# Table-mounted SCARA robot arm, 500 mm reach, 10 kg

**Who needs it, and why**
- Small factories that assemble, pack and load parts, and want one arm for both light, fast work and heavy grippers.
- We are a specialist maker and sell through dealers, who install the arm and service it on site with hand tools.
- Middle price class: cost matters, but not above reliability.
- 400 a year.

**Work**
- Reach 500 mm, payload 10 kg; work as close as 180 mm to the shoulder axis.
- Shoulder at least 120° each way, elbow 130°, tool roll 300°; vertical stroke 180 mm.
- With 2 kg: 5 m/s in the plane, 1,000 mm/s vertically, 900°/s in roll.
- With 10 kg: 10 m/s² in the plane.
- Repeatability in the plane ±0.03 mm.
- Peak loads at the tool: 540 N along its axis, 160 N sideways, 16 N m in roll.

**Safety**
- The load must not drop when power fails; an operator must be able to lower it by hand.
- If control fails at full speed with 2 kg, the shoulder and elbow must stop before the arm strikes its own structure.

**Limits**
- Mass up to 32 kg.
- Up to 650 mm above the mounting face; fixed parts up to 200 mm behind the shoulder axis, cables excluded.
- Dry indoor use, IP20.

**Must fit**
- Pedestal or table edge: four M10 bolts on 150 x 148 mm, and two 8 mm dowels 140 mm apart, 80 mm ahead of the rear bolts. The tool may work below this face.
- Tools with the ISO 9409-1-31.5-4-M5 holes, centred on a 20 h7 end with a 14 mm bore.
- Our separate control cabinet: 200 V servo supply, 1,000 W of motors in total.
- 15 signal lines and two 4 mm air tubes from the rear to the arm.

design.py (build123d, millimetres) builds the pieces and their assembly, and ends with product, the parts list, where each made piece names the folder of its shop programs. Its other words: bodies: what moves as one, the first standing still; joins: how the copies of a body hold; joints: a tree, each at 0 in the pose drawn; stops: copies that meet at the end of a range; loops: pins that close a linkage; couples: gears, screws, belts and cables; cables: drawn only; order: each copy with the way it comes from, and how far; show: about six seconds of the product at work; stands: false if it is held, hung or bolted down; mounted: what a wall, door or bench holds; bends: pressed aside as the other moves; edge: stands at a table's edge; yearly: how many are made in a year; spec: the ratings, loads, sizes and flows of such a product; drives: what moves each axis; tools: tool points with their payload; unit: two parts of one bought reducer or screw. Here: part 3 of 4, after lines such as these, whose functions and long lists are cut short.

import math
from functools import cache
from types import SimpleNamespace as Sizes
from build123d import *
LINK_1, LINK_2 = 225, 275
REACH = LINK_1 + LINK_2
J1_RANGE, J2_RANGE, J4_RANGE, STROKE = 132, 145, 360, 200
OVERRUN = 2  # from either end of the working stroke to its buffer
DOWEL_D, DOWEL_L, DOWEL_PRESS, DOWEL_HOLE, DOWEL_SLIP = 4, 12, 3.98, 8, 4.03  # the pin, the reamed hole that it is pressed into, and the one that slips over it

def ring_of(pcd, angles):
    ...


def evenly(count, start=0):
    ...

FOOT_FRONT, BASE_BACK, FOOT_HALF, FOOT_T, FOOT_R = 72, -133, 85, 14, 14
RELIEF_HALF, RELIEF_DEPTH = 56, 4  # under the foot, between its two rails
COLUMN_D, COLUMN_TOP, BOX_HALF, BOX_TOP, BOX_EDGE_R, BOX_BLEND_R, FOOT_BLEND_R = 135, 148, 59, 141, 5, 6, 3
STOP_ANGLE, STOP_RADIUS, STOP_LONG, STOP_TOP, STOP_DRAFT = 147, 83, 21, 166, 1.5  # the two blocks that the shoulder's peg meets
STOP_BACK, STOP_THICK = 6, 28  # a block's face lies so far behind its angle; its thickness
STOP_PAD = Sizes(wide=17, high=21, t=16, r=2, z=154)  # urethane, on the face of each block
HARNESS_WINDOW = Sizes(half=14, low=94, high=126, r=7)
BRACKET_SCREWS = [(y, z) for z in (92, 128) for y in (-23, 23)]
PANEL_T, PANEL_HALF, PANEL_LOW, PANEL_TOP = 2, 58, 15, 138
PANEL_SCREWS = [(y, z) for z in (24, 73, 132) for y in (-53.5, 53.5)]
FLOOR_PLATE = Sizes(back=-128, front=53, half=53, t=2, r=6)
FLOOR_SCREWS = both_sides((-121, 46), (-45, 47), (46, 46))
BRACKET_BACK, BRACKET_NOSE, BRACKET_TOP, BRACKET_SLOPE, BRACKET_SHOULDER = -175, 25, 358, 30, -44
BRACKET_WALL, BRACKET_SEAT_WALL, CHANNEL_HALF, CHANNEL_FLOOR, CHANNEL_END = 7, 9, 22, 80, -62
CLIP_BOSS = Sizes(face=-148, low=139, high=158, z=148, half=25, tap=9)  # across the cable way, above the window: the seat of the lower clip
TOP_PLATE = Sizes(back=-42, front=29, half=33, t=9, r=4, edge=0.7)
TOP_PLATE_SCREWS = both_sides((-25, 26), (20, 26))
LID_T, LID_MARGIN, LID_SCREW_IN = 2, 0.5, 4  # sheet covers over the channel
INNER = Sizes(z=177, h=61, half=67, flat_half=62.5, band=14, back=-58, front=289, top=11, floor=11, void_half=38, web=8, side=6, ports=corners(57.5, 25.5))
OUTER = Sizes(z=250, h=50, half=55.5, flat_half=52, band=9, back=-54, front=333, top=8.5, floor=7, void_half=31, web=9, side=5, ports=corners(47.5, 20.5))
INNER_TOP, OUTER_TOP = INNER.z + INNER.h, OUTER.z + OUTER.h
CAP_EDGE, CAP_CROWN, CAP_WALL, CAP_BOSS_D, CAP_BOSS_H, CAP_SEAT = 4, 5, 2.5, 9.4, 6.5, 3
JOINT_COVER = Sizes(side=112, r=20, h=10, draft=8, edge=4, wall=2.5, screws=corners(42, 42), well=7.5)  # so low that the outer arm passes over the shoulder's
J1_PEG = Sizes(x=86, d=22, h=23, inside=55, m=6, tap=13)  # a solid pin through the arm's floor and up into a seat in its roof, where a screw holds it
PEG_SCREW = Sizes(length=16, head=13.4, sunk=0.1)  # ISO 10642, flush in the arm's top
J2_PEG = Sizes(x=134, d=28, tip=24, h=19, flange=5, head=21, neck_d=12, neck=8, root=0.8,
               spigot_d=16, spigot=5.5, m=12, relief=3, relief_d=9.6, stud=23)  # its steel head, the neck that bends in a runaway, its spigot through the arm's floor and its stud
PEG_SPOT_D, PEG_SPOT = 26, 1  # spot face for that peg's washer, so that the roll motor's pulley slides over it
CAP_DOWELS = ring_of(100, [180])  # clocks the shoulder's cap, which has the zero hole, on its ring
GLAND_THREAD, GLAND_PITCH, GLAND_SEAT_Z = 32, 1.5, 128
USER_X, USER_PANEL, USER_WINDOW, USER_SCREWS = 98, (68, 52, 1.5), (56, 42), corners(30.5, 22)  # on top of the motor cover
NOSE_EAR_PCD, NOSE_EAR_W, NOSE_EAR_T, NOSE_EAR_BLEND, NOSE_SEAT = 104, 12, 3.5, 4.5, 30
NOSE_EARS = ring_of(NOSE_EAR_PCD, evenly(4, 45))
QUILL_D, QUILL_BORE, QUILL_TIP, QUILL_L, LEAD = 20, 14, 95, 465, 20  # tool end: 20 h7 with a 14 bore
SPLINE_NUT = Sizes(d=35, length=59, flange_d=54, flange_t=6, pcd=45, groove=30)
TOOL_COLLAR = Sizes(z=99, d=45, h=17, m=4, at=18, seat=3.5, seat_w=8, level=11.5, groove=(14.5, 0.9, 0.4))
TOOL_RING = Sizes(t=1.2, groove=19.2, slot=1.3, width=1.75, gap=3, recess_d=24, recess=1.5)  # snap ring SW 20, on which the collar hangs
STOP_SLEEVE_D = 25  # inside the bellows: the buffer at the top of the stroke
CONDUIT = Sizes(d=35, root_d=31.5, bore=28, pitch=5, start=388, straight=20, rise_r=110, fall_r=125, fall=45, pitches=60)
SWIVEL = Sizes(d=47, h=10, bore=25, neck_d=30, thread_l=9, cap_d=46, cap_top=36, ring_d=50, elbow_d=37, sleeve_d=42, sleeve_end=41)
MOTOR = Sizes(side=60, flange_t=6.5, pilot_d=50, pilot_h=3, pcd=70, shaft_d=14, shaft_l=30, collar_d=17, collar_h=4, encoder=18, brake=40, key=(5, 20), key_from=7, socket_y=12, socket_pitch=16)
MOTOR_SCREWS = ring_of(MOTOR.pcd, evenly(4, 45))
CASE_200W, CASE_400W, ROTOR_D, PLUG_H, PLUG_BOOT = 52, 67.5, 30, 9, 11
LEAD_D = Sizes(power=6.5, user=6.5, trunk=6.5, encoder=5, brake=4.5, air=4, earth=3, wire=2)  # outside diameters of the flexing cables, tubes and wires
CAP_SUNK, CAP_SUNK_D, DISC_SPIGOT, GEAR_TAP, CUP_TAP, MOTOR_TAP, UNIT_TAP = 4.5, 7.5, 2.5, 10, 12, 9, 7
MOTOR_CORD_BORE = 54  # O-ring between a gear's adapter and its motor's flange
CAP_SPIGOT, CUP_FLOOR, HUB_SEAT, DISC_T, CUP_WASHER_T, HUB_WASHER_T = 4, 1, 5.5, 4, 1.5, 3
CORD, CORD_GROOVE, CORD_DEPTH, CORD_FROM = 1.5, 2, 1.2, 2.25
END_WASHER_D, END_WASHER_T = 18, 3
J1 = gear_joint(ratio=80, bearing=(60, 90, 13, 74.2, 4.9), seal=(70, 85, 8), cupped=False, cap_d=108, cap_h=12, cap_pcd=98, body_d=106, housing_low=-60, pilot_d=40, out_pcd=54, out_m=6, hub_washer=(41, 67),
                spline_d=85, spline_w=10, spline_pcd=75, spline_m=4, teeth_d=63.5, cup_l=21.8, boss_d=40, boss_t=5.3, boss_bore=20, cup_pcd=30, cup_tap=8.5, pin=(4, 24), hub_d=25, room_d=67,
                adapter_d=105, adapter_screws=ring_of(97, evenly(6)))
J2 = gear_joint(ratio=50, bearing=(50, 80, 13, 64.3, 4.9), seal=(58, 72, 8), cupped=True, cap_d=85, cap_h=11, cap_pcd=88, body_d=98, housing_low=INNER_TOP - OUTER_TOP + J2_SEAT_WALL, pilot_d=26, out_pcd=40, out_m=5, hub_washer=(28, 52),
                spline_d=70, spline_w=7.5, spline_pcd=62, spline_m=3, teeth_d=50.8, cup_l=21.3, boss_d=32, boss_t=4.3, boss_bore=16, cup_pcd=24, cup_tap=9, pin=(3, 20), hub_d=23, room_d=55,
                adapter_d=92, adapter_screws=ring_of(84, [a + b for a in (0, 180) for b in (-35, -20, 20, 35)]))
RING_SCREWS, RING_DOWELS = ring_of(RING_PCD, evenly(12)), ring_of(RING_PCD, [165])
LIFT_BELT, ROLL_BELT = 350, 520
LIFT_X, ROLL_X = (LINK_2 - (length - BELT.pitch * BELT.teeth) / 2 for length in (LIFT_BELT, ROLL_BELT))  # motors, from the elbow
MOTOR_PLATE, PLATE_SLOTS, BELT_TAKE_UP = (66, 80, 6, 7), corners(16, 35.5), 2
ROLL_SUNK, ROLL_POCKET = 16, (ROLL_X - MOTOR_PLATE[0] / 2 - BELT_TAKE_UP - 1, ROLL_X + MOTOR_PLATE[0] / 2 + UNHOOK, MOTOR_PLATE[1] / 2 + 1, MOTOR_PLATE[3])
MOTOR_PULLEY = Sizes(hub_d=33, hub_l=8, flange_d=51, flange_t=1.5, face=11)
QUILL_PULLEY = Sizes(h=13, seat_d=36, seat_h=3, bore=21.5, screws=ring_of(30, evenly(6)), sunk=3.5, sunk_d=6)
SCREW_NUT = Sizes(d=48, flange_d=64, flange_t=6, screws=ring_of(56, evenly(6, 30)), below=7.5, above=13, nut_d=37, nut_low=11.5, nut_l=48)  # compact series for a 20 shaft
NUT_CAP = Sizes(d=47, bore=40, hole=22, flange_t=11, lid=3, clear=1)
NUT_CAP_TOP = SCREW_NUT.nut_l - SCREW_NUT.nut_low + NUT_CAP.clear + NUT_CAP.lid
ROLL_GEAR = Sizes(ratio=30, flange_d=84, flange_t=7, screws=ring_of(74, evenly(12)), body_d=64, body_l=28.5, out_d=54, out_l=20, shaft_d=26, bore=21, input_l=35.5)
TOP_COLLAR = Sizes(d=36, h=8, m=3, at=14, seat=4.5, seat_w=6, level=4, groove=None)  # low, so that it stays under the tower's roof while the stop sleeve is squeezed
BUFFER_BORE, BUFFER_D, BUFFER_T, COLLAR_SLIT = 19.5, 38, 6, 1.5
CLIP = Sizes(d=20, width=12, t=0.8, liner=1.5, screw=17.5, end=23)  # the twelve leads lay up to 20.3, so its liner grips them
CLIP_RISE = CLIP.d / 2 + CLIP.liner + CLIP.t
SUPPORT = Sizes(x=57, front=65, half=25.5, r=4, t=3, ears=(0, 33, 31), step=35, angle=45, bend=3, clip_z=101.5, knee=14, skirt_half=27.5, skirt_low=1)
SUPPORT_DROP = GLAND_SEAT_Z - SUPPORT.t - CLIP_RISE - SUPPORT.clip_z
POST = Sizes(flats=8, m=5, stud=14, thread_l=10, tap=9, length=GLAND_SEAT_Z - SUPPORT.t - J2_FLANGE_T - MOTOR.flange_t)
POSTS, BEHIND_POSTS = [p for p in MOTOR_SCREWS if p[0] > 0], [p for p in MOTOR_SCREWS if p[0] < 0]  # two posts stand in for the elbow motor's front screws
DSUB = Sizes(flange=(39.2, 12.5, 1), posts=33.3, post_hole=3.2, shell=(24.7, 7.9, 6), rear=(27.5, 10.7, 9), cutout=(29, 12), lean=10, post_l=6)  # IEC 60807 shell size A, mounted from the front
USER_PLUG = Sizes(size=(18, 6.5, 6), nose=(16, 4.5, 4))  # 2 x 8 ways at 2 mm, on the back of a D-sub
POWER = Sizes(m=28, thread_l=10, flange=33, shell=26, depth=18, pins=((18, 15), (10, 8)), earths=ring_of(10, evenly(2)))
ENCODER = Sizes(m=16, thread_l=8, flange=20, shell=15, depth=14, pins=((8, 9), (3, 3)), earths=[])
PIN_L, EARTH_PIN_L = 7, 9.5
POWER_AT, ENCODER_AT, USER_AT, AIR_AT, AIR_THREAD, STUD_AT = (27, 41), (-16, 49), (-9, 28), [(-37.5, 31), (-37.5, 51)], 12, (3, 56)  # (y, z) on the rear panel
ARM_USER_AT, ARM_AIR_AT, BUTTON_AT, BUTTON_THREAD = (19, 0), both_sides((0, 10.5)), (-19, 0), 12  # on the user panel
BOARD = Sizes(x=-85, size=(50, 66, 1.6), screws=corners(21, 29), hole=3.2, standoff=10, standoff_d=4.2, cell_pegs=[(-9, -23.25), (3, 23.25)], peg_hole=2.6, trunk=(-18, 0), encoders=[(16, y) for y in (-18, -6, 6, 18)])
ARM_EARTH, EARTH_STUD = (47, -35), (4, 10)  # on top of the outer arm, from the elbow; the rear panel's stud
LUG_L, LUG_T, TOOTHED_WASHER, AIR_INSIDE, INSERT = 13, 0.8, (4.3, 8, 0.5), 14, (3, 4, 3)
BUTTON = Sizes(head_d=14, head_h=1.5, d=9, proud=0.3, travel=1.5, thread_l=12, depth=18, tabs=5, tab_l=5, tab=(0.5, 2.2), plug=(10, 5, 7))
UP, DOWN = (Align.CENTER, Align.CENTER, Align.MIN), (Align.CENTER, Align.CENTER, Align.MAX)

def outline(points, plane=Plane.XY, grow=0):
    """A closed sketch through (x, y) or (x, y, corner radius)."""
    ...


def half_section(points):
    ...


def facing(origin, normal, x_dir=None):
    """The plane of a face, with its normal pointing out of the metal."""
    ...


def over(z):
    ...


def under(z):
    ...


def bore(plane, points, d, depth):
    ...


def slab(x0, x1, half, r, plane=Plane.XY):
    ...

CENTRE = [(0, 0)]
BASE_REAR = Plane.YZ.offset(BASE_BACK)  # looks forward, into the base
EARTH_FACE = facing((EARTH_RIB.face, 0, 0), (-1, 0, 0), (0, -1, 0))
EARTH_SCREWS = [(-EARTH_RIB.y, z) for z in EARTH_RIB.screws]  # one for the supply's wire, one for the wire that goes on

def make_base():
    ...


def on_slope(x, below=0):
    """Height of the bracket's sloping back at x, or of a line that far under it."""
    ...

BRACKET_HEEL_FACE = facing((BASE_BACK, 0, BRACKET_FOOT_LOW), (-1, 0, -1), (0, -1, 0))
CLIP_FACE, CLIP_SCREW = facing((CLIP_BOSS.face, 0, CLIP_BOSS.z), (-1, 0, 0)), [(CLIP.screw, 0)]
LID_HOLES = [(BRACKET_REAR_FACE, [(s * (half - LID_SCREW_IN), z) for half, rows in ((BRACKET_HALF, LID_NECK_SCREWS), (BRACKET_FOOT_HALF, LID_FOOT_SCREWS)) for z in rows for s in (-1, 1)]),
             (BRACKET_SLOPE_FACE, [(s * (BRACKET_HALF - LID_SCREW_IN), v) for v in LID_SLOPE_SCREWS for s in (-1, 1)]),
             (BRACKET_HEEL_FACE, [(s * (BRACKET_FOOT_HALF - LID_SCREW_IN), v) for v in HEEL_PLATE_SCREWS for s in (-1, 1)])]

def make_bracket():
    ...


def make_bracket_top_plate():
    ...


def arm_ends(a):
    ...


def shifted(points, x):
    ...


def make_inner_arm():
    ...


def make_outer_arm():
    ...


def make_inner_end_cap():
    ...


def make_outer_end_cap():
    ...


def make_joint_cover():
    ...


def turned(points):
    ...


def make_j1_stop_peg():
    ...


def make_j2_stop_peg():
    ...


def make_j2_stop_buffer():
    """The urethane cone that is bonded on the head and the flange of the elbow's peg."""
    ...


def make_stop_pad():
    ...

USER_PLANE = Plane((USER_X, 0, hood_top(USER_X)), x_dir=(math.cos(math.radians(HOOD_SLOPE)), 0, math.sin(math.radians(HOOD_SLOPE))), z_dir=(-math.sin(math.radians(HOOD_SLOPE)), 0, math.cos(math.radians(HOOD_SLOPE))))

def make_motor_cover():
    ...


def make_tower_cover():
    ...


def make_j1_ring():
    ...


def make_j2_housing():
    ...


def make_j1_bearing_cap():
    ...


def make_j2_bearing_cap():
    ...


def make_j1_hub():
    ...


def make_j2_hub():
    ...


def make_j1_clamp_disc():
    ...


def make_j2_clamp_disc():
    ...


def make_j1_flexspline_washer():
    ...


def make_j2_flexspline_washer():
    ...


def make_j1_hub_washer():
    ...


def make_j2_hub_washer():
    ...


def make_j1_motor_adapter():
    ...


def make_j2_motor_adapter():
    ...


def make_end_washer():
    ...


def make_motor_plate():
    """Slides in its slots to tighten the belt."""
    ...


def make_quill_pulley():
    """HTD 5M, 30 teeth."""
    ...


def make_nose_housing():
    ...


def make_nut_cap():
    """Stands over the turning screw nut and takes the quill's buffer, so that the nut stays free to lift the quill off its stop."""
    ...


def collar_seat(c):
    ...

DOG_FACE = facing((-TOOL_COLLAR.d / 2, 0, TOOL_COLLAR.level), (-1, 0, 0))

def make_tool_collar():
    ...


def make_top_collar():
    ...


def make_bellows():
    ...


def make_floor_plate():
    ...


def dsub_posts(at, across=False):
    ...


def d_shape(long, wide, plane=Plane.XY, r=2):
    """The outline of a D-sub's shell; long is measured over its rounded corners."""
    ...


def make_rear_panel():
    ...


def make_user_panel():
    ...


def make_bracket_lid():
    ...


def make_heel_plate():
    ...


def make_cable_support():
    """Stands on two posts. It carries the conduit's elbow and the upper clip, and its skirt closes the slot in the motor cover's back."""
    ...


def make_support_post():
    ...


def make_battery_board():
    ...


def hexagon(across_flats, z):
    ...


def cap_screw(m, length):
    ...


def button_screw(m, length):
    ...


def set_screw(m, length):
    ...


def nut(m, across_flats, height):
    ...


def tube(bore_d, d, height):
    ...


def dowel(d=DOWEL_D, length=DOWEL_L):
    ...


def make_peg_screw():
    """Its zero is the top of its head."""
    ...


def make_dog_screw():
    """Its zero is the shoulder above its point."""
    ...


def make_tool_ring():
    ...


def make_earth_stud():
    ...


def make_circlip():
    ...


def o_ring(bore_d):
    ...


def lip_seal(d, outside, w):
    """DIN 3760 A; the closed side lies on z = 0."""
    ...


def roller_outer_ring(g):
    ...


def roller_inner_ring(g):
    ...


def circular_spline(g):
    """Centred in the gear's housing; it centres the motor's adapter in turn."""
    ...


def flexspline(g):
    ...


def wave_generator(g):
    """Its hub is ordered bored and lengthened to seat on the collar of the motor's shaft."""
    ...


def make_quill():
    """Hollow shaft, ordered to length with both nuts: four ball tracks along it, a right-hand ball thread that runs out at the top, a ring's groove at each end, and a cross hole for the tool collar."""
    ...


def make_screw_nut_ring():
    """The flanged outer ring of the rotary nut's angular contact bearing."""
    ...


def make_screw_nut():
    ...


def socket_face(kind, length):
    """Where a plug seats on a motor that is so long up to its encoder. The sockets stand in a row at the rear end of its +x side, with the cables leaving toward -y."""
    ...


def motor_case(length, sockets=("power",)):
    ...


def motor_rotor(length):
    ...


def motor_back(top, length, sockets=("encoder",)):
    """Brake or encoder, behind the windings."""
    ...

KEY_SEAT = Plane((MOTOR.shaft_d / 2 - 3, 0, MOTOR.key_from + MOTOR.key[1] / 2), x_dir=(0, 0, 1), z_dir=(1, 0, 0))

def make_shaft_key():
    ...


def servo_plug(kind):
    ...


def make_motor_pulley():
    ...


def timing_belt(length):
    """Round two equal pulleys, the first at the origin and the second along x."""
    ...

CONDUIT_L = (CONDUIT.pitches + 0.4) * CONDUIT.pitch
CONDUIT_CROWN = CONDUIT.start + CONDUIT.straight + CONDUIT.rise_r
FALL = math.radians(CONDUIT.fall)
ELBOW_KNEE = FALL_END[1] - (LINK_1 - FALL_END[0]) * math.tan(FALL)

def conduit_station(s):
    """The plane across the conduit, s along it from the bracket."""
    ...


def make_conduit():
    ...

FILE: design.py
def make_swivel_socket():
    """The fixed part of either conduit fitting, M32 x 1.5."""
    s, thread = SWIVEL, GLAND_THREAD / 2
    neck = s.neck_d / 2 + 0.1
    with BuildPart() as socket:
        revolve(half_section([(s.bore / 2, -s.thread_l, 1), (thread, -s.thread_l, 0.8), (thread, 0), (s.d / 2, 0), (s.d / 2, 4, 0.5), (s.d / 2 - 2, 4), (s.d / 2 - 2, 6.5), (s.d / 2, 6.5), (s.d / 2, s.h, 0.7),
                              (neck, s.h), (neck, 7.1), (neck + 1.5, 7.1), (neck + 1.5, 3.9), (neck, 3.9), (neck, 2.9), (s.bore / 2, 2.9)]), Axis.Z)
    return socket.part


def swivel_spigot(d):
    neck = SWIVEL.neck_d / 2
    return [(SWIVEL.bore / 2, 3), (neck, 3), (neck, 4), (neck + 1.5, 4), (neck + 1.5, 7), (neck, 7), (neck, SWIVEL.h + 0.3), (d / 2, SWIVEL.h + 0.3)]


def conduit_grip(mouth, end):
    """From the mouth in: the bore for the conduit, with a catch that snaps into its second groove."""
    r, catch = CONDUIT.d / 2 + 0.15, end + 1.7 * CONDUIT.pitch
    return [(r, mouth, 0.8), (r, catch + 1.2), (r - 0.75, catch + 0.3), (r - 0.75, catch - 0.7), (r, catch - 0.7), (r, end), (SWIVEL.bore / 2, end)]


def make_straight_fitting():
    s, end = SWIVEL, CONDUIT.start - BRACKET_TOP - TOP_PLATE.t
    with BuildPart() as body:
        revolve(half_section([*swivel_spigot(s.ring_d), (s.ring_d / 2, 14), (s.cap_d / 2, 14.5), (s.cap_d / 2, 15.5), (s.ring_d / 2 - 0.5, 16), (s.cap_d / 2, 20), (s.cap_d / 2, s.cap_top, 2), *conduit_grip(s.cap_top, end)]), Axis.Z)
        with Locations((0, 0, 22)), PolarLocations(s.cap_d / 2 + 1.5, 12):  # finger grooves
            Cylinder(2.7, s.cap_top, align=UP, mode=Mode.SUBTRACT)
        with Locations((0, 0, 15)), PolarLocations(s.ring_d / 2, 2, 90):  # notches for the tool that opens it
            Box(4, 3, 4, align=UP, mode=Mode.SUBTRACT)
    return body.part


def make_elbow_fitting():
    s, knee = SWIVEL, ELBOW_KNEE - OUTER_TOP - GLAND_SEAT_Z
    end = (conduit_station(CONDUIT_L).origin - Vector(LINK_1, 0, ELBOW_KNEE)).length
    lean = Location((0, 0, knee), (0, CONDUIT.fall - 90, 0))
    sleeve = turned([(s.bore / 2, 0), (s.elbow_d / 2, 0), (s.elbow_d / 2, 12), (s.ring_d / 2, 13, 0.8), (s.ring_d / 2, 16), (s.sleeve_d / 2 + 1, 16), (s.sleeve_d / 2 + 1, 18), (s.ring_d / 2, 18), (s.ring_d / 2, 21, 0.8),
                     (s.sleeve_d / 2, 21), (s.sleeve_d / 2, s.sleeve_end, 1.5), *conduit_grip(s.sleeve_end, end)])
    with BuildPart() as body:
        revolve(half_section([*swivel_spigot(s.elbow_d), (s.elbow_d / 2, knee), (s.bore / 2, knee)]), Axis.Z)
        add(lean * sleeve)
        with Locations((0, 0, knee)):
            Sphere(s.elbow_d / 2 + 0.3, rotation=(90, 0, 0))
        with BuildSketch(over(knee - 10)):  # the catch of the split elbow, and its pads
            with Locations((s.elbow_d / 2, 0)):
                RectangleRounded(11, 16, 2)
            RectangleRounded(16, s.elbow_d + 3, 2)
        extrude(amount=14)
        for side in (-1, 1):  # the pads are framed, and the ring has notches for the tool that opens it
            extrude(slab(-5, 5, 5, 1, facing((0, side * (s.elbow_d + 3) / 2, knee - 3), (0, side, 0))), -1, mode=Mode.SUBTRACT)
            with Locations(lean * Pos(0, side * s.ring_d / 2, 18)):
                Box(4, 3.5, 4, align=UP, mode=Mode.SUBTRACT)
        with Locations((0, 0, knee)):
            Sphere(s.bore / 2 + 0.5, rotation=(90, 0, 0), mode=Mode.SUBTRACT)
        with Locations(lean):
            Cylinder(s.bore / 2, end, align=UP, mode=Mode.SUBTRACT)
        Cylinder(s.bore / 2, knee, align=UP, mode=Mode.SUBTRACT)
    return body.part


def make_clip_band():
    c = CLIP
    with BuildPart() as band:
        with BuildSketch(Plane.XZ):
            with Locations((0, CLIP_RISE)):
                Circle(CLIP_RISE)
            Rectangle(c.end, 2 * c.t, align=(Align.MIN, Align.MIN))
            with Locations((0, CLIP_RISE)):
                Circle(CLIP_RISE - c.t, mode=Mode.SUBTRACT)
        extrude(amount=c.width / 2, both=True)
        bore(over(2 * c.t), [(c.screw, 0)], 5.3, 2 * c.t)
    return band.part


def make_clip_liner():
    with BuildPart() as liner:
        with BuildSketch(Plane.XZ):
            with Locations((0, CLIP_RISE)):
                Circle(CLIP_RISE - CLIP.t)
                Circle(CLIP.d / 2, mode=Mode.SUBTRACT)
        extrude(amount=CLIP.width / 2 + 1, both=True)
    return liner.part


def header_nose(plane=Plane.XY, grow=0):
    x, y = USER_PLUG.nose[0] / 2, USER_PLUG.nose[1] / 2
    return outline([(-x, -y), (x, -y), (x, y - 1.5), (x - 1.5, y), (-x, y)], plane, grow)


def make_user_plug():
    with BuildPart() as plug:
        Box(*USER_PLUG.size, align=UP)
        extrude(header_nose(grow=0.02), USER_PLUG.nose[2], dir=(0, 0, -1))
    return plug.part


def make_button_plug():
    b = BUTTON
    with BuildPart() as plug:
        Box(*b.plug, align=DOWN)
        with GridLocations(b.tabs, 0, 2, 1):
            Box(b.tab[0] - 0.04, b.tab[1], b.tab_l + 0.2, align=DOWN, mode=Mode.SUBTRACT)
    return plug.part


def make_dsub_socket():
    long, wide, high = DSUB.shell
    with BuildPart() as socket:
        with BuildSketch():
            RectangleRounded(*DSUB.flange[:2], 1.5)
            with Locations(*dsub_posts((0, 0))):
                Circle(DSUB.post_hole / 2, mode=Mode.SUBTRACT)
        extrude(amount=DSUB.flange[2])
        extrude(d_shape(long, wide, over(DSUB.flange[2])), high)
        extrude(d_shape(*DSUB.rear[:2]), DSUB.rear[2], dir=(0, 0, -1))
        extrude(header_nose(under(-DSUB.rear[2])), USER_PLUG.nose[2] + 0.2, dir=(0, 0, 1), mode=Mode.SUBTRACT)
        bore(over(DSUB.flange[2] + high), [(2.74 * (k - 3.5), 1.4) for k in range(8)] + [(2.74 * (k - 3), -1.4) for k in range(7)], 1.2, 4)
    return socket.part


def make_jack_post():
    with BuildPart() as post:
        extrude(hexagon(4.75, 0), 5)
        Cylinder(1.5, DSUB.post_l, align=DOWN)
        bore(over(5), CENTRE, 2.8, 4)
    return post.part


def circular_socket(c):
    back, shell = 0.36 * c.m, c.shell / 2
    with BuildPart() as socket:
        revolve(half_section([(0, -c.depth), (back, -c.depth), (back, -c.thread_l), (c.m / 2, -c.thread_l, 0.8), (c.m / 2, 0), (c.flange / 2, 0), (c.flange / 2, 3, 0.5), (shell, 3), (shell, 16, 0.8),
                              (shell - 2, 16), (shell - 2, 5), (0, 5)]), Axis.Z)
        for pins, length in (([p for circle, count in c.pins for p in ring_of(circle, evenly(count))], PIN_L), (c.earths, EARTH_PIN_L)):
            if pins:
                with Locations(*[(x, y, 5) for x, y in pins]):
                    Cylinder(0.03 * c.m, length, align=UP)
        with Locations((0, shell - 2, 5)):
            Box(2, 1.5, 10, align=UP)  # its key
    return socket.part


def make_air_port():
    """Bulkhead push-in union for 4 mm tube."""
    with BuildPart() as union:
        extrude(hexagon(14, 0), 4)
        revolve(half_section([(0, -AIR_INSIDE), (4.5, -AIR_INSIDE), (4.5, -11), (AIR_THREAD / 2, -11, 0.5), (AIR_THREAD / 2, 0), (3.5, 0), (3.5, 5.5), (4.8, 5.5), (4.8, 7, 0.4), (0, 7)]), Axis.Z)
        Hole(2.05)
    return union.part


def make_release_switch():
    b, barrel, floor = BUTTON, BUTTON_THREAD / 2, -1.1 - BUTTON.travel
    with BuildPart() as body:
        revolve(half_section([(0, -b.depth), (barrel - 1, -b.depth), (barrel - 1, -b.thread_l), (barrel, -b.thread_l), (barrel, 0), (b.head_d / 2, 0), (b.head_d / 2, b.head_h, 0.8),
                              (b.d / 2 + 0.1, b.head_h), (b.d / 2 + 0.1, floor), (0, floor)]), Axis.Z)
        with Locations((0, 0, -b.depth)), GridLocations(b.tabs, 0, 2, 1):
            Box(*b.tab, b.tab_l, align=DOWN)
    return body.part


def make_release_button():
    return turned([(0, -1), (BUTTON.d / 2, -1), (BUTTON.d / 2, BUTTON.head_h + BUTTON.proud, 0.2), (0, BUTTON.head_h + BUTTON.proud)])


def make_ring_terminal():
    with BuildPart() as lug:
        with BuildSketch():
            Circle(4)
            Rectangle(LUG_L - 5, 4, align=(Align.MIN, Align.CENTER))
        extrude(amount=LUG_T)
        with Locations((LUG_L - 6, 0, 2)):
            Cylinder(1.95, 6, rotation=(0, 90, 0), align=UP)
        bore(over(LUG_T), CENTRE, 4.3, LUG_T)
    return lug.part


# ---------------------------------------------------------------- where things stand
FLIP = Rot(180, 0, 0)
J1_AT, J2_AT = Pos(0, 0, INNER.z), Pos(LINK_1, 0, INNER_TOP) * FLIP

INNER_AT, OUTER_AT, HOOD_AT, TOWER_AT, NOSE_AT = Pos(0, 0, INNER.z), Pos(LINK_1, 0, OUTER.z), Pos(LINK_1, 0, OUTER_TOP), Pos(REACH, 0, OUTER_TOP), Pos(REACH, 0, OUTER.z)
ROLL_GEAR_Z = OUTER.z - NOSE_SEAT + ROLL_GEAR.flange_t
ROLL_GEAR_AT, SPLINE_NUT_AT = Pos(REACH, 0, ROLL_GEAR_Z), Pos(REACH, 0, ROLL_GEAR_Z - ROLL_GEAR.out_l)
ROLL_PULLEY_AT = Pos(REACH, 0, ROLL_GEAR_Z + ROLL_GEAR.input_l - QUILL_PULLEY.seat_h)
LIFT_PULLEY_AT = Pos(REACH, 0, OUTER_TOP - SCREW_NUT.nut_low + QUILL_PULLEY.seat_h) * FLIP
LIFT_BELT_Z, ROLL_BELT_Z = ((p * Pos(0, 0, QUILL_PULLEY.h / 2)).position.Z for p in (LIFT_PULLEY_AT, ROLL_PULLEY_AT))
LIFT_PLATE_AT, ROLL_PLATE_AT = HOOD_AT * Pos(LIFT_X, 0, 0), HOOD_AT * Pos(ROLL_X, 0, -ROLL_SUNK)
J1_MOTOR, J2_MOTOR = J1_AT * Location((0, 0, J1.motor_face), (0, 0, 180)), J2_AT * Pos(0, 0, J2.motor_face)
J3_MOTOR, J4_MOTOR = (plate * Location((0, 0, MOTOR_PLATE[2]), (0, 180, 0)) for plate in (LIFT_PLATE_AT, ROLL_PLATE_AT))  # sockets toward the elbow; J3's stand above J4's back
PULLEY_MIDDLE = MOTOR_PULLEY.hub_l + MOTOR_PULLEY.flange_t + MOTOR_PULLEY.face / 2
MOTOR_PULLEYS = [motor * Pos(0, 0, motor.position.Z - z - PULLEY_MIDDLE) for motor, z in ((J3_MOTOR, LIFT_BELT_Z), (J4_MOTOR, ROLL_BELT_Z))]
SET_SCREWS_FROM = ((0, MOTOR.shaft_d / 2 + 2), (90, MOTOR.shaft_d / 2))  # one bears on the key, one on the shaft
BUFFER_Z, TOOL_RING_TOP = OUTER_TOP + NUT_CAP_TOP + STROKE + OVERRUN, TOOL_COLLAR.z + TOOL_RING.recess
CIRCLIP_Z, STOP_SLEEVE_Z = BUFFER_Z + BUFFER_T + TOP_COLLAR.h, TOOL_COLLAR.z + TOOL_COLLAR.h
STOP_SLEEVE_L = SPLINE_NUT_AT.position.Z + 2 - SPLINE_NUT.length - OVERRUN - STOP_SLEEVE_Z
TOOL_COLLAR_AT, TOP_COLLAR_AT = Pos(REACH, 0, TOOL_COLLAR.z), Pos(REACH, 0, BUFFER_Z + BUFFER_T)
CASES = [(J1_MOTOR, CASE_400W, 0), (J2_MOTOR, CASE_200W, 0), (J3_MOTOR, CASE_200W, MOTOR.brake), (J4_MOTOR, CASE_200W, 0)]
POWER_PLUGS, ENCODER_PLUGS = ([motor * Location(socket_face(kind, case + brake)) for motor, case, brake in CASES] for kind in ("power", "encoder"))
BRAKE_PLUG = J3_MOTOR * Location(socket_face("brake", CASE_200W + MOTOR.brake))
JOINT_COVERS = [Pos(0, 0, INNER_TOP), Pos(LINK_1, 0, INNER.z) * FLIP]
INNER_CAPS, OUTER_CAPS = ([at * Location(end) for end in arm_ends(a)] for at, a in ((INNER_AT, INNER), (OUTER_AT, OUTER)))
J1_PEG_AT, J2_PEG_AT = INNER_AT * Pos(J1_PEG.x, 0, 0) * FLIP, OUTER_AT * Pos(J2_PEG.x, 0, 0) * FLIP
STOP_LEAN = math.tan(math.radians(STOP_DRAFT))
STOP_PADS = [Rot(0, 0, side * STOP_ANGLE) * Location(facing((STOP_RADIUS, side * (STOP_BACK + (STOP_PAD.z - BOX_TOP) * STOP_LEAN), STOP_PAD.z), (0, -side, STOP_LEAN))) for side in (-1, 1)]
FLOOR_AT, BOARD_AT = Pos(0, 0, RELIEF_DEPTH - FLOOR_PLATE.t), Pos(BOARD.x, 0, RELIEF_DEPTH - FLOOR_PLATE.t + BOARD.standoff)
REAR_PANEL_AT, USER_PANEL_AT = Location(BASE_REAR.offset(-PANEL_T)), HOOD_AT * Location(USER_PLANE)
REAR_PORTS = [REAR_PANEL_AT * Pos(*at) * FLIP for at in (POWER_AT, ENCODER_AT, USER_AT, *AIR_AT)]
ARM_PORTS = [USER_PANEL_AT * Location((*at, USER_PANEL[2]), (0, 0, 90)) for at in (BUTTON_AT, ARM_USER_AT, *ARM_AIR_AT)]
DSUBS, AIR_PORTS, PANEL_TS = [REAR_PORTS[2], ARM_PORTS[1]], [*REAR_PORTS[3:], *ARM_PORTS[2:]], (PANEL_T, USER_PANEL[2])
SWIVELS = [Pos(0, 0, BRACKET_TOP + TOP_PLATE.t), HOOD_AT * Pos(0, 0, GLAND_SEAT_Z)]
SUPPORT_AT = SWIVELS[1]
CLIPS = [Location(CLIP_FACE), SUPPORT_AT * Location(facing((SUPPORT.x, 0, -SUPPORT_DROP - SUPPORT.t), (0, 0, -1)))]
# Earth points: two on the base's rib, the outer arm, the rear panel's stud. On each a toothed washer bites through oxide and coat, under the lug and its spring washer
EARTH_POINTS = [*[Location(EARTH_FACE) * Pos(*at) for at in EARTH_SCREWS], HOOD_AT * Location((*ARM_EARTH, 0), (0, 0, 90)), REAR_PANEL_AT * Location((*STUD_AT, PANEL_T), (0, 0, -85))]
LUGS = [at * Pos(0, 0, TOOTHED_WASHER[2]) for at in EARTH_POINTS]


def spots(place, points, z=0, flip=False):
    """Places for screws whose heads bear at z; flipped, they point up."""
    return [place * Location((x, y, z), (180 * flip, 0, 0)) for x, y in points]


def set_screw_at(turn, r):
    return Location((0, 0, MOTOR_PULLEY.hub_l / 2), (0, 0, turn)) * Location((r, 0, 0), (0, 90, 0))


# ---------------------------------------------------------------- the harness
def route(corners_, body):
    """Points and directions along straights and arcs. corners_: (x, y, z, radius); body: a name, or a function of the point."""
    points, stations = [Vector(c[:3]) for c in corners_], []
    stations.append((points[0], (points[1] - points[0]).normalized()))
    for before, at, after, c in zip(points, points[1:], points[2:], corners_[1:]):
        come, go = (at - before).normalized(), (after - at).normalized()
        half, inward = math.radians(come.get_angle(go)) / 2, (go - come).normalized()
        stations += [(at - come * c[3] * math.tan(half), come), (at + inward * c[3] * (1 / math.cos(half) - 1), (come + go).normalized()), (at + go * c[3] * math.tan(half), go)]
    stations.append((points[-1], (points[-1] - points[-2]).normalized()))
    kept = stations[:1]
    for station in stations[1:-1]:
        kept += [station] * all((station[0] - near[0]).length > 1 for near in (kept[-1], stations[-1]))
    return [[body if isinstance(body, str) else body(p), [round(v, 2) for v in p], [round(v, 3) for v in way]] for p, way in kept + stations[-1:]]


def carrier(p):
    if p.Z > BRACKET_TOP + TOP_PLATE.t and p.X < LINK_1 - 10 or p.Z > OUTER_TOP + GLAND_SEAT_Z + SWIVEL.h and p.X < LINK_1 + 10:
        return "conduit"
    return "outer arm" if p.X > LINK_1 - 10 else "base"


HARNESS_Z, NECK_X, CLIP_Z = (HARNESS_WINDOW.low + HARNESS_WINDOW.high) / 2, CLIP_BOSS.face - CLIP_RISE, OUTER_TOP + SUPPORT.clip_z
BUNDLE_BEND = 27  # leaves the thick cables on the inside of a bend three diameters
TRUNK = [(-60, HARNESS_Z, 0), (NECK_X, HARNESS_Z, BUNDLE_BEND), (NECK_X, on_slope(NECK_X, 14), 30), (-75, on_slope(-75, 14), 40), (0, BRACKET_TOP - BUNDLE_BEND, BUNDLE_BEND), (0, CONDUIT_CROWN, CONDUIT.rise_r),
         (CONDUIT.rise_r + CONDUIT.fall_r * math.tan(FALL / 2), CONDUIT_CROWN, CONDUIT.fall_r), (LINK_1, ELBOW_KNEE, BUNDLE_BEND), (LINK_1, CLIP_Z, BUNDLE_BEND), (LINK_1 + SUPPORT.front, CLIP_Z, 0)]
COLOURS = Sizes(power="orange", user="grey", trunk="grey", encoder="green", brake="black", air="blue", earth="yellow", wire="red")
POWER_LEADS = {"J1": (3.8, 3.3), "J2": (3.8, -3.3), "J3": (-2.8, -3.3), "J4": (-2.8, 3.3), "brake": (-7.2, 0), "button": (0.5, 0), "panel earth": (0.5, 6.8), "base earth": (0.5, -6.8)}  # on the power socket's back


def strand(across, out):
    """One cable's corners in the bundle, from the base's window to the clip under the motor cover; out is toward the outside of the arch."""
    ways, shifted_ = [(Vector(b[:2]) - Vector(a[:2])).normalized() for a, b in zip(TRUNK, TRUNK[1:])], []
    for (x, z, r), come, go in zip(TRUNK[1:], ways, ways[1:]):
        side = (come + go).rotate(Axis.Z, 90) * (out / (1 + come.dot(go)))
        shifted_.append((x + side.X, across, z + side.Y, r - out * math.copysign(1, come.cross(go).Z)))
    return shifted_


def lead(place, at, way, reach):
    """A cable's end, and its first corner, reach further on."""
    return [tuple((place * Pos(Vector(at) + Vector(way) * length)).position) for length in (0, reach)]


def from_plug(plug, reach):
    return lead(plug, (PLUG_BOOT, 0, PLUG_H / 2), (1, 0, 0), reach)


def from_lug(lug, reach):
    return lead(lug, (LUG_L, 0, 2), (1, 0, 0), reach)


def from_board(at, reach):
    return lead(BOARD_AT, (*at, 11), (0, 0, 1), reach)


def from_port(port, inside, reach, pin=(0, 0)):
    return lead(port, (*pin, -inside), (0, 0, -1), reach)


def on_arm(points):
    """Corners under the motor cover, given from the elbow and the arm's top."""
    return [(LINK_1 + x, y, OUTER_TOP + z) for x, y, z in points]


def cable(kind, start, corners_, end, body=carrier):
    """A corner without a radius of its own is bent to just over three diameters."""
    d = getattr(LEAD_D, kind)
    return {"d": d, "finish": f"{getattr(COLOURS, kind)} plastic", "through": route([(*p, 3 * d + 0.5)[:4] for p in (*start, *corners_, *end[::-1])], body)}


def trunk_cable(kind, slot, start, in_base, before, after, in_cover, end):
    """Through bracket and conduit, at slot (across, out) in the bundle. It joins that so far before the base's window, and leaves it so far after the cable support."""
    across, out = slot
    return cable(kind, start, [*in_base, (BASE_BACK + before, across, HARNESS_Z - out), *strand(across, out), *on_arm([(SUPPORT.front + after, across, SUPPORT.clip_z + out), *in_cover])], end)


def harness():
    power, encoder, user, *air = REAR_PORTS
    user_in, button_in, tabs = DSUB.rear[2] + USER_PLUG.size[2], BUTTON.depth + BUTTON.plug[2], [(side * BUTTON.tabs / 2, 0) for side in (-1, 1)]
    pin = lambda name, reach: from_port(power, POWER.depth, reach, POWER_LEADS[name])
    return [
        cable("power", pin("J1", 19), [(0, 36, 19), (5, 57, 55), (-31, 46, 63)], from_plug(POWER_PLUGS[0], 11), "base"),
        cable("trunk", from_port(encoder, ENCODER.depth, 35), [(-73, -40, 84), (-115, -3, 98)], from_board(BOARD.trunk, 2), "base"),
        cable("encoder", from_board(BOARD.encoders[3], 27), [(-58, 48, 58)], from_plug(ENCODER_PLUGS[0], 38), "base"),
        cable("earth", pin("panel earth", 12), [(-109, 10, 24)], from_lug(LUGS[3], 6), "base"),
        cable("earth", pin("base earth", 4), [(-90, 13, 58), (-97, -17, 60)], from_lug(LUGS[1], 34), "base"),
        trunk_cable("power", (6.1, -3.2), pin("J2", 64), [(-55, 16, 84)], 15, 24, [(81, 37, 62)], from_plug(POWER_PLUGS[1], 14)),
        trunk_cable("power", (-6.8, 1.2), pin("J3", 9), [(-63, 17, 70)], 81, 4, [(109, -18, 96)], from_plug(POWER_PLUGS[2], 24)),
        trunk_cable("power", (-4.8, -5), pin("J4", 70), [(-75, -20, 118)], 3, 8, [(86, -15, 91), (86, -33, 73)], from_plug(POWER_PLUGS[3], 37)),
        trunk_cable("encoder", (7.2, 2.5), from_board(BOARD.encoders[2], 34), [(-74, 30, 115)], 4, 22, [(74, 36, 81)], from_plug(ENCODER_PLUGS[1], 17)),
        trunk_cable("encoder", (-4.2, 6.4), from_board(BOARD.encoders[0], 3), [(-55, -27, 97)], 24, 6, [(103, -16, 109)], from_plug(ENCODER_PLUGS[2], 16)),
        trunk_cable("encoder", (2.2, -7.3), from_board(BOARD.encoders[1], 48), [(-80, 4, 123)], 1, 21, [(78, -22, 74), (54, -33, 53)], from_plug(ENCODER_PLUGS[3], 14)),
        trunk_cable("user", (1, 3), from_port(user, user_in, 11), [(-68, -61, 58), (-75, -7, 100)], 23, 6, [(100, 1, 93)], from_port(ARM_PORTS[1], user_in, 16)),
        trunk_cable("air", (-0.1, 8.2), from_port(air[0], AIR_INSIDE, 65), [(-55, -19, 59)], 15, 9, [(92, -8, 95)], from_port(ARM_PORTS[2], AIR_INSIDE, 20)),
        trunk_cable("air", (5, 6.4), from_port(air[1], AIR_INSIDE, 44), [(-46, -19, 66)], 20, 6, [(93, 10, 93)], from_port(ARM_PORTS[3], AIR_INSIDE, 20)),
        trunk_cable("brake", (0.1, -2.4), pin("brake", 34), [(-50, 26, 90)], 28, 5, [(124, -14, 81)], from_plug(BRAKE_PLUG, 11)),
        trunk_cable("wire", (2.9, 8.7), pin("button", 64), [(-70, 5, 80)], 3, 5, [(109, 5, 104), (116, 3, 100), (109, -6, 92)], from_port(ARM_PORTS[0], button_in, 3, tabs[1])),
        trunk_cable("earth", (-1.6, -8.5), from_lug(LUGS[0], 8), [(-93, 5, 98), (-92, 0, 113)], 15, 9, [(75, -7, 80), (47, -10, 51)], from_lug(LUGS[2], 9)),
        cable("wire", from_port(ARM_PORTS[0], button_in, 2, tabs[0]), on_arm([(93, 6, 96), (131, -15, 50), (141, -19, 56)]), from_plug(BRAKE_PLUG, 3), "outer arm"),
    ]


# ---------------------------------------------------------------- screws, as (thread, length)
# Black cap screws are class 12.9, plated ones 8.8. Those in gears, hubs, pulleys, collars, pegs and nuts, the posts and the set screws, go in with medium thread lock, which isn't listed as a join
# Torque in steel, N m: M3 2, M4 4.5, M5 9, M6 15; the posts 4, the elbow peg's nut 50. Plated screws, and those that bear on aluminium or thread into it, take 0.6 of that; those in the cover's inserts 0.4 N m
# SCREWS_ON_ABS are bought with a nylon locking patch, as liquid lock crazes ABS. They take only 0.2 N m over the patch's drag: 330 N, and 23 MPa under the head, half of what ABS bears
CAP_SCREWS = {"Ring screw": (6, 25), "Bracket screw": (6, 20), "Top plate screw": (3, 16), "J1 cap screw": (4, 16), "J2 cap screw": (4, 30), "J1 flexspline screw": (4, 25), "J2 flexspline screw": (3, 25),
              "J1 spline screw": (4, 16), "J2 spline screw": (3, 16), "Adapter screw": (4, 35), "Gear motor screw": (5, 14), "Shaft end screw": (5, 12), "J1 hub screw": (6, 25), "J2 hub screw": (5, 25),
              "End cap screw": (3, 10), "Joint cover screw": (3, 8), "Cover screw": (3, 8), "Belt motor screw": (5, 12), "Motor plate screw": (4, 16),
              "Screw nut screw": (4, 25), "Pulley screw": (3, 12), "Roll gear screw": (3, 12), "Spline nut screw": (3, 12), "Nose screw": (4, 12),
              "Tool collar screw": (TOOL_COLLAR.m, 12), "Top collar screw": (TOP_COLLAR.m, 12)}
BUTTON_SCREWS = {"Floor screw": (3, 6), "Board screw": (3, 6), "Rear panel screw": (3, 8), "Lid screw": (3, 8), "User panel screw": (3, 5), "Earth screw": (4, 10), "Bracket clip screw": (5, 10), "Support clip screw": (5, 8), "Support screw": (POST.m, 10)}
SCREWS_ON_ABS = ("End cap screw", "Joint cover screw", "Cover screw")
PLATED_SCREWS = ("Ring screw", "Top plate screw", "Nose screw", "Tool collar screw", *SCREWS_ON_ABS)  # those in view
WASHERS, SPRING_WASHER = {4: (4.3, 9, 0.8), 5: (5.3, 10, 1), 6: (6.4, 12, 1.6), 12: (13, 24, 2.5)}, (4.1, 7.6, 0.9)  # ISO 7089; DIN 127 B
LOCKNUTS = {"Elbow locknut": (GLAND_THREAD, GLAND_PITCH, 41, 5), "Power socket locknut": (POWER.m, 1.5, 32, 3.5), "Encoder socket locknut": (ENCODER.m, 1.5, 19, 3),
            "Air port locknut": (AIR_THREAD, 1, 14, 2), "Button locknut": (BUTTON_THREAD, 0.75, 14, 2)}
SET_SCREW = (5, 6)


def screw(name):
    return cap_screw(*CAP_SCREWS[name]) if name in CAP_SCREWS else button_screw(*BUTTON_SCREWS[name])


def locknut(name):
    m, _, across_flats, height = LOCKNUTS[name]
    return nut(m, across_flats, height)


if __name__ == "__main__":
    base, bracket, bracket_top_plate, bracket_lid, heel_plate = make_base(), make_bracket(), make_bracket_top_plate(), make_bracket_lid(), make_heel_plate()
    floor_plate, rear_panel, user_panel, battery_board, cable_support = make_floor_plate(), make_rear_panel(), make_user_panel(), make_battery_board(), make_cable_support()
    inner_arm, outer_arm, inner_end_cap, outer_end_cap, joint_cover = make_inner_arm(), make_outer_arm(), make_inner_end_cap(), make_outer_end_cap(), make_joint_cover()
    motor_cover, tower_cover, nose_housing, bellows = make_motor_cover(), make_tower_cover(), make_nose_housing(), make_bellows()
    j1_ring, j1_bearing_cap, j1_hub, j1_clamp_disc, j1_flexspline_washer = make_j1_ring(), make_j1_bearing_cap(), make_j1_hub(), make_j1_clamp_disc(), make_j1_flexspline_washer()
    j2_housing, j2_bearing_cap, j2_hub, j2_clamp_disc, j2_flexspline_washer = make_j2_housing(), make_j2_bearing_cap(), make_j2_hub(), make_j2_clamp_disc(), make_j2_flexspline_washer()
    j1_motor_adapter, j2_motor_adapter, j1_stop_peg, j2_stop_peg, end_washer = make_j1_motor_adapter(), make_j2_motor_adapter(), make_j1_stop_peg(), make_j2_stop_peg(), make_end_washer()
    motor_plate, quill_pulley, tool_collar, top_collar = make_motor_plate(), make_quill_pulley(), make_tool_collar(), make_top_collar()
    case_200w, rotor_200w, encoder_back, shaft_key = motor_case(CASE_200W), motor_rotor(CASE_200W), motor_back(-CASE_200W, MOTOR.encoder), make_shaft_key()
    j1_hub_washer, j2_hub_washer, support_post, j2_stop_buffer, nut_cap = make_j1_hub_washer(), make_j2_hub_washer(), make_support_post(), make_j2_stop_buffer(), make_nut_cap()
    motor_pulley, clip_band, clip_liner, power_plug, encoder_plug = make_motor_pulley(), make_clip_band(), make_clip_liner(), servo_plug("power"), servo_plug("encoder")
    dsub_socket, jack_post, air_port, ring_terminal, swivel_socket = make_dsub_socket(), make_jack_post(), make_air_port(), make_ring_terminal(), make_swivel_socket()
    gears = [(J1_AT, J1), (J2_AT, J2)]
    assembly = Compound(children=[
        Location() * base,  # Base-1
        *[at * make_stop_pad() for at in STOP_PADS],  # Stop pad
        FLOOR_AT * floor_plate,  # Floor plate-1
        *[at * screw("Floor screw") for at in spots(FLOOR_AT, FLOOR_SCREWS, flip=True)],  # Floor screw
        *[at * tube(3, BOARD.standoff_d, BOARD.standoff) for at in spots(FLOOR_AT, shifted(BOARD.screws, BOARD.x))],  # Standoff
        BOARD_AT * battery_board,  # Battery board-1
        *[at * screw("Board screw") for at in spots(BOARD_AT, BOARD.screws, BOARD.size[2])],  # Board screw
        *[at * tube(*TOOTHED_WASHER) for at in EARTH_POINTS],  # Toothed washer
        *[at * ring_terminal for at in LUGS],  # Earth lug
        *[at * Pos(0, 0, LUG_T) * tube(*SPRING_WASHER) for at in LUGS],  # Earth washer
        *[at * Pos(0, 0, LUG_T + SPRING_WASHER[2]) * screw("Earth screw") for at in LUGS[:3]],  # Earth screw
        REAR_PANEL_AT * Pos(*STUD_AT) * make_earth_stud(),  # Earth stud-1
        LUGS[3] * Pos(0, 0, LUG_T + SPRING_WASHER[2]) * nut(4, 7, 3.2),  # Earth nut-1
        REAR_PANEL_AT * rear_panel,  # Rear panel-1
        *[at * screw("Rear panel screw") for at in spots(REAR_PANEL_AT, PANEL_SCREWS, flip=True)],  # Rear panel screw
        REAR_PORTS[0] * circular_socket(POWER),  # Power socket-1
        REAR_PORTS[0] * Pos(0, 0, -PANEL_T) * FLIP * locknut("Power socket locknut"),  # Power socket locknut-1
        REAR_PORTS[1] * circular_socket(ENCODER),  # Encoder socket-1
        REAR_PORTS[1] * Pos(0, 0, -PANEL_T) * FLIP * locknut("Encoder socket locknut"),  # Encoder socket locknut-1
        *[at * dsub_socket for at in DSUBS],  # Signal socket
        *[at * Location(under(-DSUB.rear[2])) * make_user_plug() for at in DSUBS],  # User plug
        *[at * jack_post for socket in DSUBS for at in spots(socket, dsub_posts((0, 0)), DSUB.flange[2])],  # Jack post
        *[at * nut(3, 5.5, 2.4) for socket, t in zip(DSUBS, PANEL_TS) for at in spots(socket, dsub_posts((0, 0)), -t, True)],  # Jack post nut
        *[at * air_port for at in AIR_PORTS],  # Air port
        *[at * Pos(0, 0, -t) * FLIP * locknut("Air port locknut") for at, t in zip(AIR_PORTS, [t for t in PANEL_TS for _ in AIR_AT])],  # Air port locknut
        Location() * bracket,  # Bracket-1
        *[at * tube(*WASHERS[6]) for at in spots(Location(BASE_REAR), BRACKET_SCREWS, -BRACKET_SEAT_WALL, True)],  # Bracket washer
        *[at * screw("Bracket screw") for at in spots(Location(BASE_REAR), BRACKET_SCREWS, -BRACKET_SEAT_WALL - WASHERS[6][2], True)],  # Bracket screw
        Pos(0, 0, BRACKET_TOP) * bracket_top_plate,  # Bracket top plate-1
        *[at * screw("Top plate screw") for at in spots(SWIVELS[0], TOP_PLATE_SCREWS)],  # Top plate screw
        Location() * bracket_lid,  # Bracket lid-1
        Location(BRACKET_HEEL_FACE) * heel_plate,  # Heel plate-1
        *[at * screw("Lid screw") for face, holes in LID_HOLES for at in spots(Location(face), holes, LID_T)],  # Lid screw
        *[at * clip_band for at in CLIPS],  # Clip band
        *[at * clip_liner for at in CLIPS],  # Clip liner
        *[at * Pos(CLIP.screw, 0, 2 * CLIP.t) * tube(*WASHERS[5]) for at in CLIPS],  # Clip washer
        CLIPS[0] * Pos(CLIP.screw, 0, 2 * CLIP.t + WASHERS[5][2]) * screw("Bracket clip screw"),  # Bracket clip screw-1
        CLIPS[1] * Pos(CLIP.screw, 0, 2 * CLIP.t + WASHERS[5][2]) * screw("Support clip screw"),  # Support clip screw-1
        SWIVELS[0] * swivel_socket,  # Straight fitting socket-1
        SWIVELS[0] * make_straight_fitting(),  # Straight fitting-1
        Location() * make_conduit(),  # Conduit-1
        SWIVELS[1] * swivel_socket,  # Elbow fitting socket-1
        SWIVELS[1] * make_elbow_fitting(),  # Elbow fitting-1
        SUPPORT_AT * Pos(0, 0, -SUPPORT.t) * FLIP * locknut("Elbow locknut"),  # Elbow locknut-1

        J1_AT * j1_ring,  # J1 ring-1
        Pos(*RING_DOWELS[0], COLUMN_TOP - DOWEL_L / 2) * dowel(),  # Ring dowel-1
        *[at * screw("Ring screw") for at in spots(J1_AT, RING_SCREWS, J1.housing_top)],  # Ring screw
        J1_AT * Pos(0, 0, J1.bearing_low) * roller_outer_ring(J1),  # J1 bearing outer ring-1
        J1_AT * Pos(0, 0, J1.bearing_low) * roller_inner_ring(J1),  # J1 bearing inner ring-1
        J1_AT * Pos(*CAP_DOWELS[0], J1.housing_top - DOWEL_L / 2) * dowel(),  # Cap dowel-1
        J1_AT * j1_bearing_cap,  # J1 bearing cap-1
        J1_AT * Pos(0, 0, J1.cord_z) * o_ring(J1.cord_bore),  # J1 cap O-ring-1
        J1_AT * Pos(0, 0, J1.cap_top - 0.5) * FLIP * lip_seal(*J1.seal),  # J1 seal-1
        *[at * screw("J1 cap screw") for at in spots(J1_AT, J1.cap_screws, J1.cap_top - CAP_SUNK)],  # J1 cap screw
        J1_AT * j1_hub,  # J1 hub-1
        J1_AT * j1_clamp_disc,  # J1 clamp disc-1
        J1_AT * flexspline(J1),  # J1 flexspline-1
        *[at * dowel(*J1.pin) for at in spots(J1_AT, J1.cup_pins, J1.pin_low)],  # J1 flexspline pin
        J1_AT * Pos(0, 0, J1.washer_low) * j1_flexspline_washer,  # J1 flexspline washer-1
        *[at * screw("J1 flexspline screw") for at in spots(J1_AT, J1.cup_screws, J1.washer_low, True)],  # J1 flexspline screw
        J1_AT * circular_spline(J1),  # J1 circular spline-1
        *[at * screw("J1 spline screw") for at in spots(J1_AT, J1.spline_screws, J1.spline_low, True)],  # J1 spline screw
        J1_AT * Rot(0, 0, 180) * wave_generator(J1),  # J1 wave generator-1
        J1_AT * j1_motor_adapter,  # J1 motor adapter-1
        J1_AT * Pos(0, 0, J1.housing_low - CORD_DEPTH / 2) * o_ring(J1.spline_d),  # J1 adapter O-ring-1
        J1_MOTOR * motor_case(CASE_400W),  # J1 motor case-1
        J1_MOTOR * motor_rotor(CASE_400W),  # J1 motor rotor-1
        J1_MOTOR * motor_back(-CASE_400W, MOTOR.encoder),  # J1 encoder-1

        INNER_AT * inner_arm,  # Inner arm-1
        *[at * Pos(*g.out_dowel[0], -DOWEL_L / 2) * dowel() for at, g in gears],  # Hub dowel
        J1_AT * Pos(0, 0, INNER.floor) * j1_hub_washer,  # J1 hub washer-1
        J2_AT * Pos(0, 0, INNER.top) * j2_hub_washer,  # J2 hub washer-1
        *[at * screw("J1 hub screw") for at in spots(J1_AT, J1.out_screws, INNER.floor + HUB_WASHER_T)],  # J1 hub screw
        *[at * screw("J2 hub screw") for at in spots(J2_AT, J2.out_screws, INNER.top + HUB_WASHER_T)],  # J2 hub screw
        J1_PEG_AT * j1_stop_peg,  # J1 stop peg-1
        INNER_AT * Pos(J1_PEG.x, 0, INNER.h - PEG_SCREW.sunk) * make_peg_screw(),  # J1 peg screw-1
        *[at * inner_end_cap for at in INNER_CAPS],  # Inner end cap
        *[at * joint_cover for at in JOINT_COVERS],  # Joint cover
        *[at * screw("Joint cover screw") for cover in JOINT_COVERS for at in spots(cover, JOINT_COVER.screws, JOINT_COVER.wall)],  # Joint cover screw

        J2_AT * j2_housing,  # J2 housing-1
        J2_AT * Pos(0, 0, J2.bearing_low) * roller_outer_ring(J2),  # J2 bearing outer ring-1
        J2_AT * Pos(0, 0, J2.bearing_low) * roller_inner_ring(J2),  # J2 bearing inner ring-1
        J2_AT * j2_bearing_cap,  # J2 bearing cap-1
        J2_AT * Pos(0, 0, J2.cord_z) * o_ring(J2.cord_bore),  # J2 cap O-ring-1
        J2_AT * Pos(0, 0, J2.cap_top - 0.5) * FLIP * lip_seal(*J2.seal),  # J2 seal-1
        *[at * screw("J2 cap screw") for at in spots(J2_AT, J2.cap_screws, J2.housing_low + CAP_SUNK, True)],  # J2 cap screw
        J2_AT * j2_hub,  # J2 hub-1

        J2_AT * j2_clamp_disc,  # J2 clamp disc-1
        J2_AT * flexspline(J2),  # J2 flexspline-1
        *[at * dowel(*J2.pin) for at in spots(J2_AT, J2.cup_pins, J2.pin_low)],  # J2 flexspline pin
        J2_AT * Pos(0, 0, J2.washer_low) * j2_flexspline_washer,  # J2 flexspline washer-1
        *[at * screw("J2 flexspline screw") for at in spots(J2_AT, J2.cup_screws, J2.washer_low, True)],  # J2 flexspline screw
        J2_AT * circular_spline(J2),  # J2 circular spline-1
        *[at * screw("J2 spline screw") for at in spots(J2_AT, J2.spline_screws, J2.spline_low, True)],  # J2 spline screw
        J2_AT * wave_generator(J2),  # J2 wave generator-1
        J2_AT * j2_motor_adapter,  # J2 motor adapter-1
        J2_AT * Pos(0, 0, J2.housing_low - CORD_DEPTH / 2) * o_ring(J2.spline_d),  # J2 adapter O-ring-1
        J2_MOTOR * case_200w,  # J2 motor case-1
        J2_MOTOR * rotor_200w,  # J2 motor rotor-1
        J2_MOTOR * encoder_back,  # J2 encoder-1
        *[at * Pos(0, 0, g.motor_face + CORD_DEPTH / 2) * o_ring(MOTOR_CORD_BORE) for at, g in gears],  # Motor O-ring
        *[at * screw("Adapter screw") for gear, g in gears for at in spots(gear, g.adapter_screws, g.motor_face, True)],  # Adapter screw
        *[at * screw("Gear motor screw") for motor, holes in ((J1_MOTOR, MOTOR_SCREWS), (J2_MOTOR, BEHIND_POSTS)) for at in spots(motor, holes, -MOTOR.flange_t, True)],  # Gear motor screw
        *[at * support_post for at in spots(J2_MOTOR, POSTS, -MOTOR.flange_t, True)],  # Support post
        *[at * Pos(0, 0, g.spline_seat) * end_washer for at, g in gears],  # End washer
        *[at * Pos(0, 0, g.spline_seat + END_WASHER_T) * screw("Shaft end screw") for at, g in gears],  # Shaft end screw

        OUTER_AT * outer_arm,  # Outer arm-1
        J2_PEG_AT * j2_stop_peg,  # J2 stop peg-1
        J2_PEG_AT * Pos(0, 0, J2_PEG.flange) * j2_stop_buffer,  # J2 stop buffer-1
        OUTER_AT * Pos(J2_PEG.x, 0, OUTER.floor - PEG_SPOT) * tube(*WASHERS[J2_PEG.m]),  # J2 peg washer-1
        OUTER_AT * Pos(J2_PEG.x, 0, OUTER.floor - PEG_SPOT + WASHERS[J2_PEG.m][2]) * nut(J2_PEG.m, 18, 10.8),  # J2 peg nut-1
        *[at * outer_end_cap for at in OUTER_CAPS],  # Outer end cap
        *[at * screw("End cap screw") for caps, a in ((INNER_CAPS, INNER), (OUTER_CAPS, OUTER)) for cap in caps for at in spots(cap, a.ports, CAP_SEAT)],  # End cap screw
        J3_MOTOR * motor_case(CASE_200W, ()),  # J3 motor case-1
        J3_MOTOR * rotor_200w,  # J3 motor rotor-1
        J3_MOTOR * motor_back(-CASE_200W, MOTOR.brake, ("power", "brake")),  # J3 brake-1
        J3_MOTOR * motor_back(-CASE_200W - MOTOR.brake, MOTOR.encoder),  # J3 encoder-1
        J4_MOTOR * case_200w,  # J4 motor case-1
        J4_MOTOR * rotor_200w,  # J4 motor rotor-1
        J4_MOTOR * encoder_back,  # J4 encoder-1
        *[motor * Location(KEY_SEAT) * shaft_key for motor, _, _ in CASES],  # Shaft key
        *[at * power_plug for at in POWER_PLUGS],  # Servo plug
        *[at * encoder_plug for at in ENCODER_PLUGS],  # Encoder plug
        BRAKE_PLUG * servo_plug("brake"),  # Brake plug-1
        *[at * motor_plate for at in (LIFT_PLATE_AT, ROLL_PLATE_AT)],  # Motor plate
        *[at * screw("Belt motor screw") for motor in (J3_MOTOR, J4_MOTOR) for at in spots(motor, MOTOR_SCREWS, -MOTOR.flange_t, True)],  # Belt motor screw
        *[at * tube(*WASHERS[4]) for plate in (LIFT_PLATE_AT, ROLL_PLATE_AT) for at in spots(plate, PLATE_SLOTS, MOTOR_PLATE[2])],  # Motor plate washer
        *[at * screw("Motor plate screw") for plate in (LIFT_PLATE_AT, ROLL_PLATE_AT) for at in spots(plate, PLATE_SLOTS, MOTOR_PLATE[2] + WASHERS[4][2])],  # Motor plate screw
        *[at * motor_pulley for at in MOTOR_PULLEYS],  # Motor pulley
        *[at * set_screw_at(turn, tip + SET_SCREW[1]) * set_screw(*SET_SCREW) for at in MOTOR_PULLEYS for turn, tip in SET_SCREWS_FROM],  # Pulley set screw
        Pos(LINK_1 + LIFT_X, 0, LIFT_BELT_Z) * timing_belt(LIFT_BELT),  # Lift belt-1
        Pos(LINK_1 + ROLL_X, 0, ROLL_BELT_Z) * timing_belt(ROLL_BELT),  # Roll belt-1
        *[at * quill_pulley for at in (LIFT_PULLEY_AT, ROLL_PULLEY_AT)],  # Quill pulley
        *[at * screw("Pulley screw") for pulley in (LIFT_PULLEY_AT, ROLL_PULLEY_AT) for at in spots(pulley, QUILL_PULLEY.screws, QUILL_PULLEY.h - QUILL_PULLEY.sunk)],  # Pulley screw

        TOWER_AT * make_screw_nut_ring(),  # Screw nut ring-1
        TOWER_AT * make_screw_nut(),  # Screw nut-1
        TOWER_AT * nut_cap,  # Nut cap-1
        *[at * screw("Screw nut screw") for at in spots(TOWER_AT, SCREW_NUT.screws, SCREW_NUT.flange_t + NUT_CAP.flange_t)],  # Screw nut screw
        Pos(REACH, 0, QUILL_TIP) * make_quill(),  # Quill-1
        Pos(REACH, 0, BUFFER_Z) * tube(BUFFER_BORE, BUFFER_D, BUFFER_T),  # Buffer-1
        TOP_COLLAR_AT * top_collar,  # Top collar-1
        TOP_COLLAR_AT * Location(collar_seat(TOP_COLLAR)) * screw("Top collar screw"),  # Top collar screw-1
        Pos(REACH, 0, CIRCLIP_Z) * make_circlip(),  # Circlip-1
        Pos(REACH, 0, STOP_SLEEVE_Z) * tube(BUFFER_BORE, STOP_SLEEVE_D, STOP_SLEEVE_L),  # Stop sleeve-1
        TOOL_COLLAR_AT * tool_collar,  # Tool collar-1
        TOOL_COLLAR_AT * Location(collar_seat(TOOL_COLLAR)) * screw("Tool collar screw"),  # Tool collar screw-1
        TOOL_COLLAR_AT * Location(DOG_FACE) * Pos(0, 0, (QUILL_D - TOOL_COLLAR.d) / 2) * make_dog_screw(),  # Dog screw-1
        Pos(REACH, 0, TOOL_RING_TOP - TOOL_RING.t) * make_tool_ring(),  # Tool ring-1
        NOSE_AT * nose_housing,  # Nose housing-1
        *[at * screw("Nose screw") for at in spots(NOSE_AT, NOSE_EARS, -NOSE_EAR_T, True)],  # Nose screw
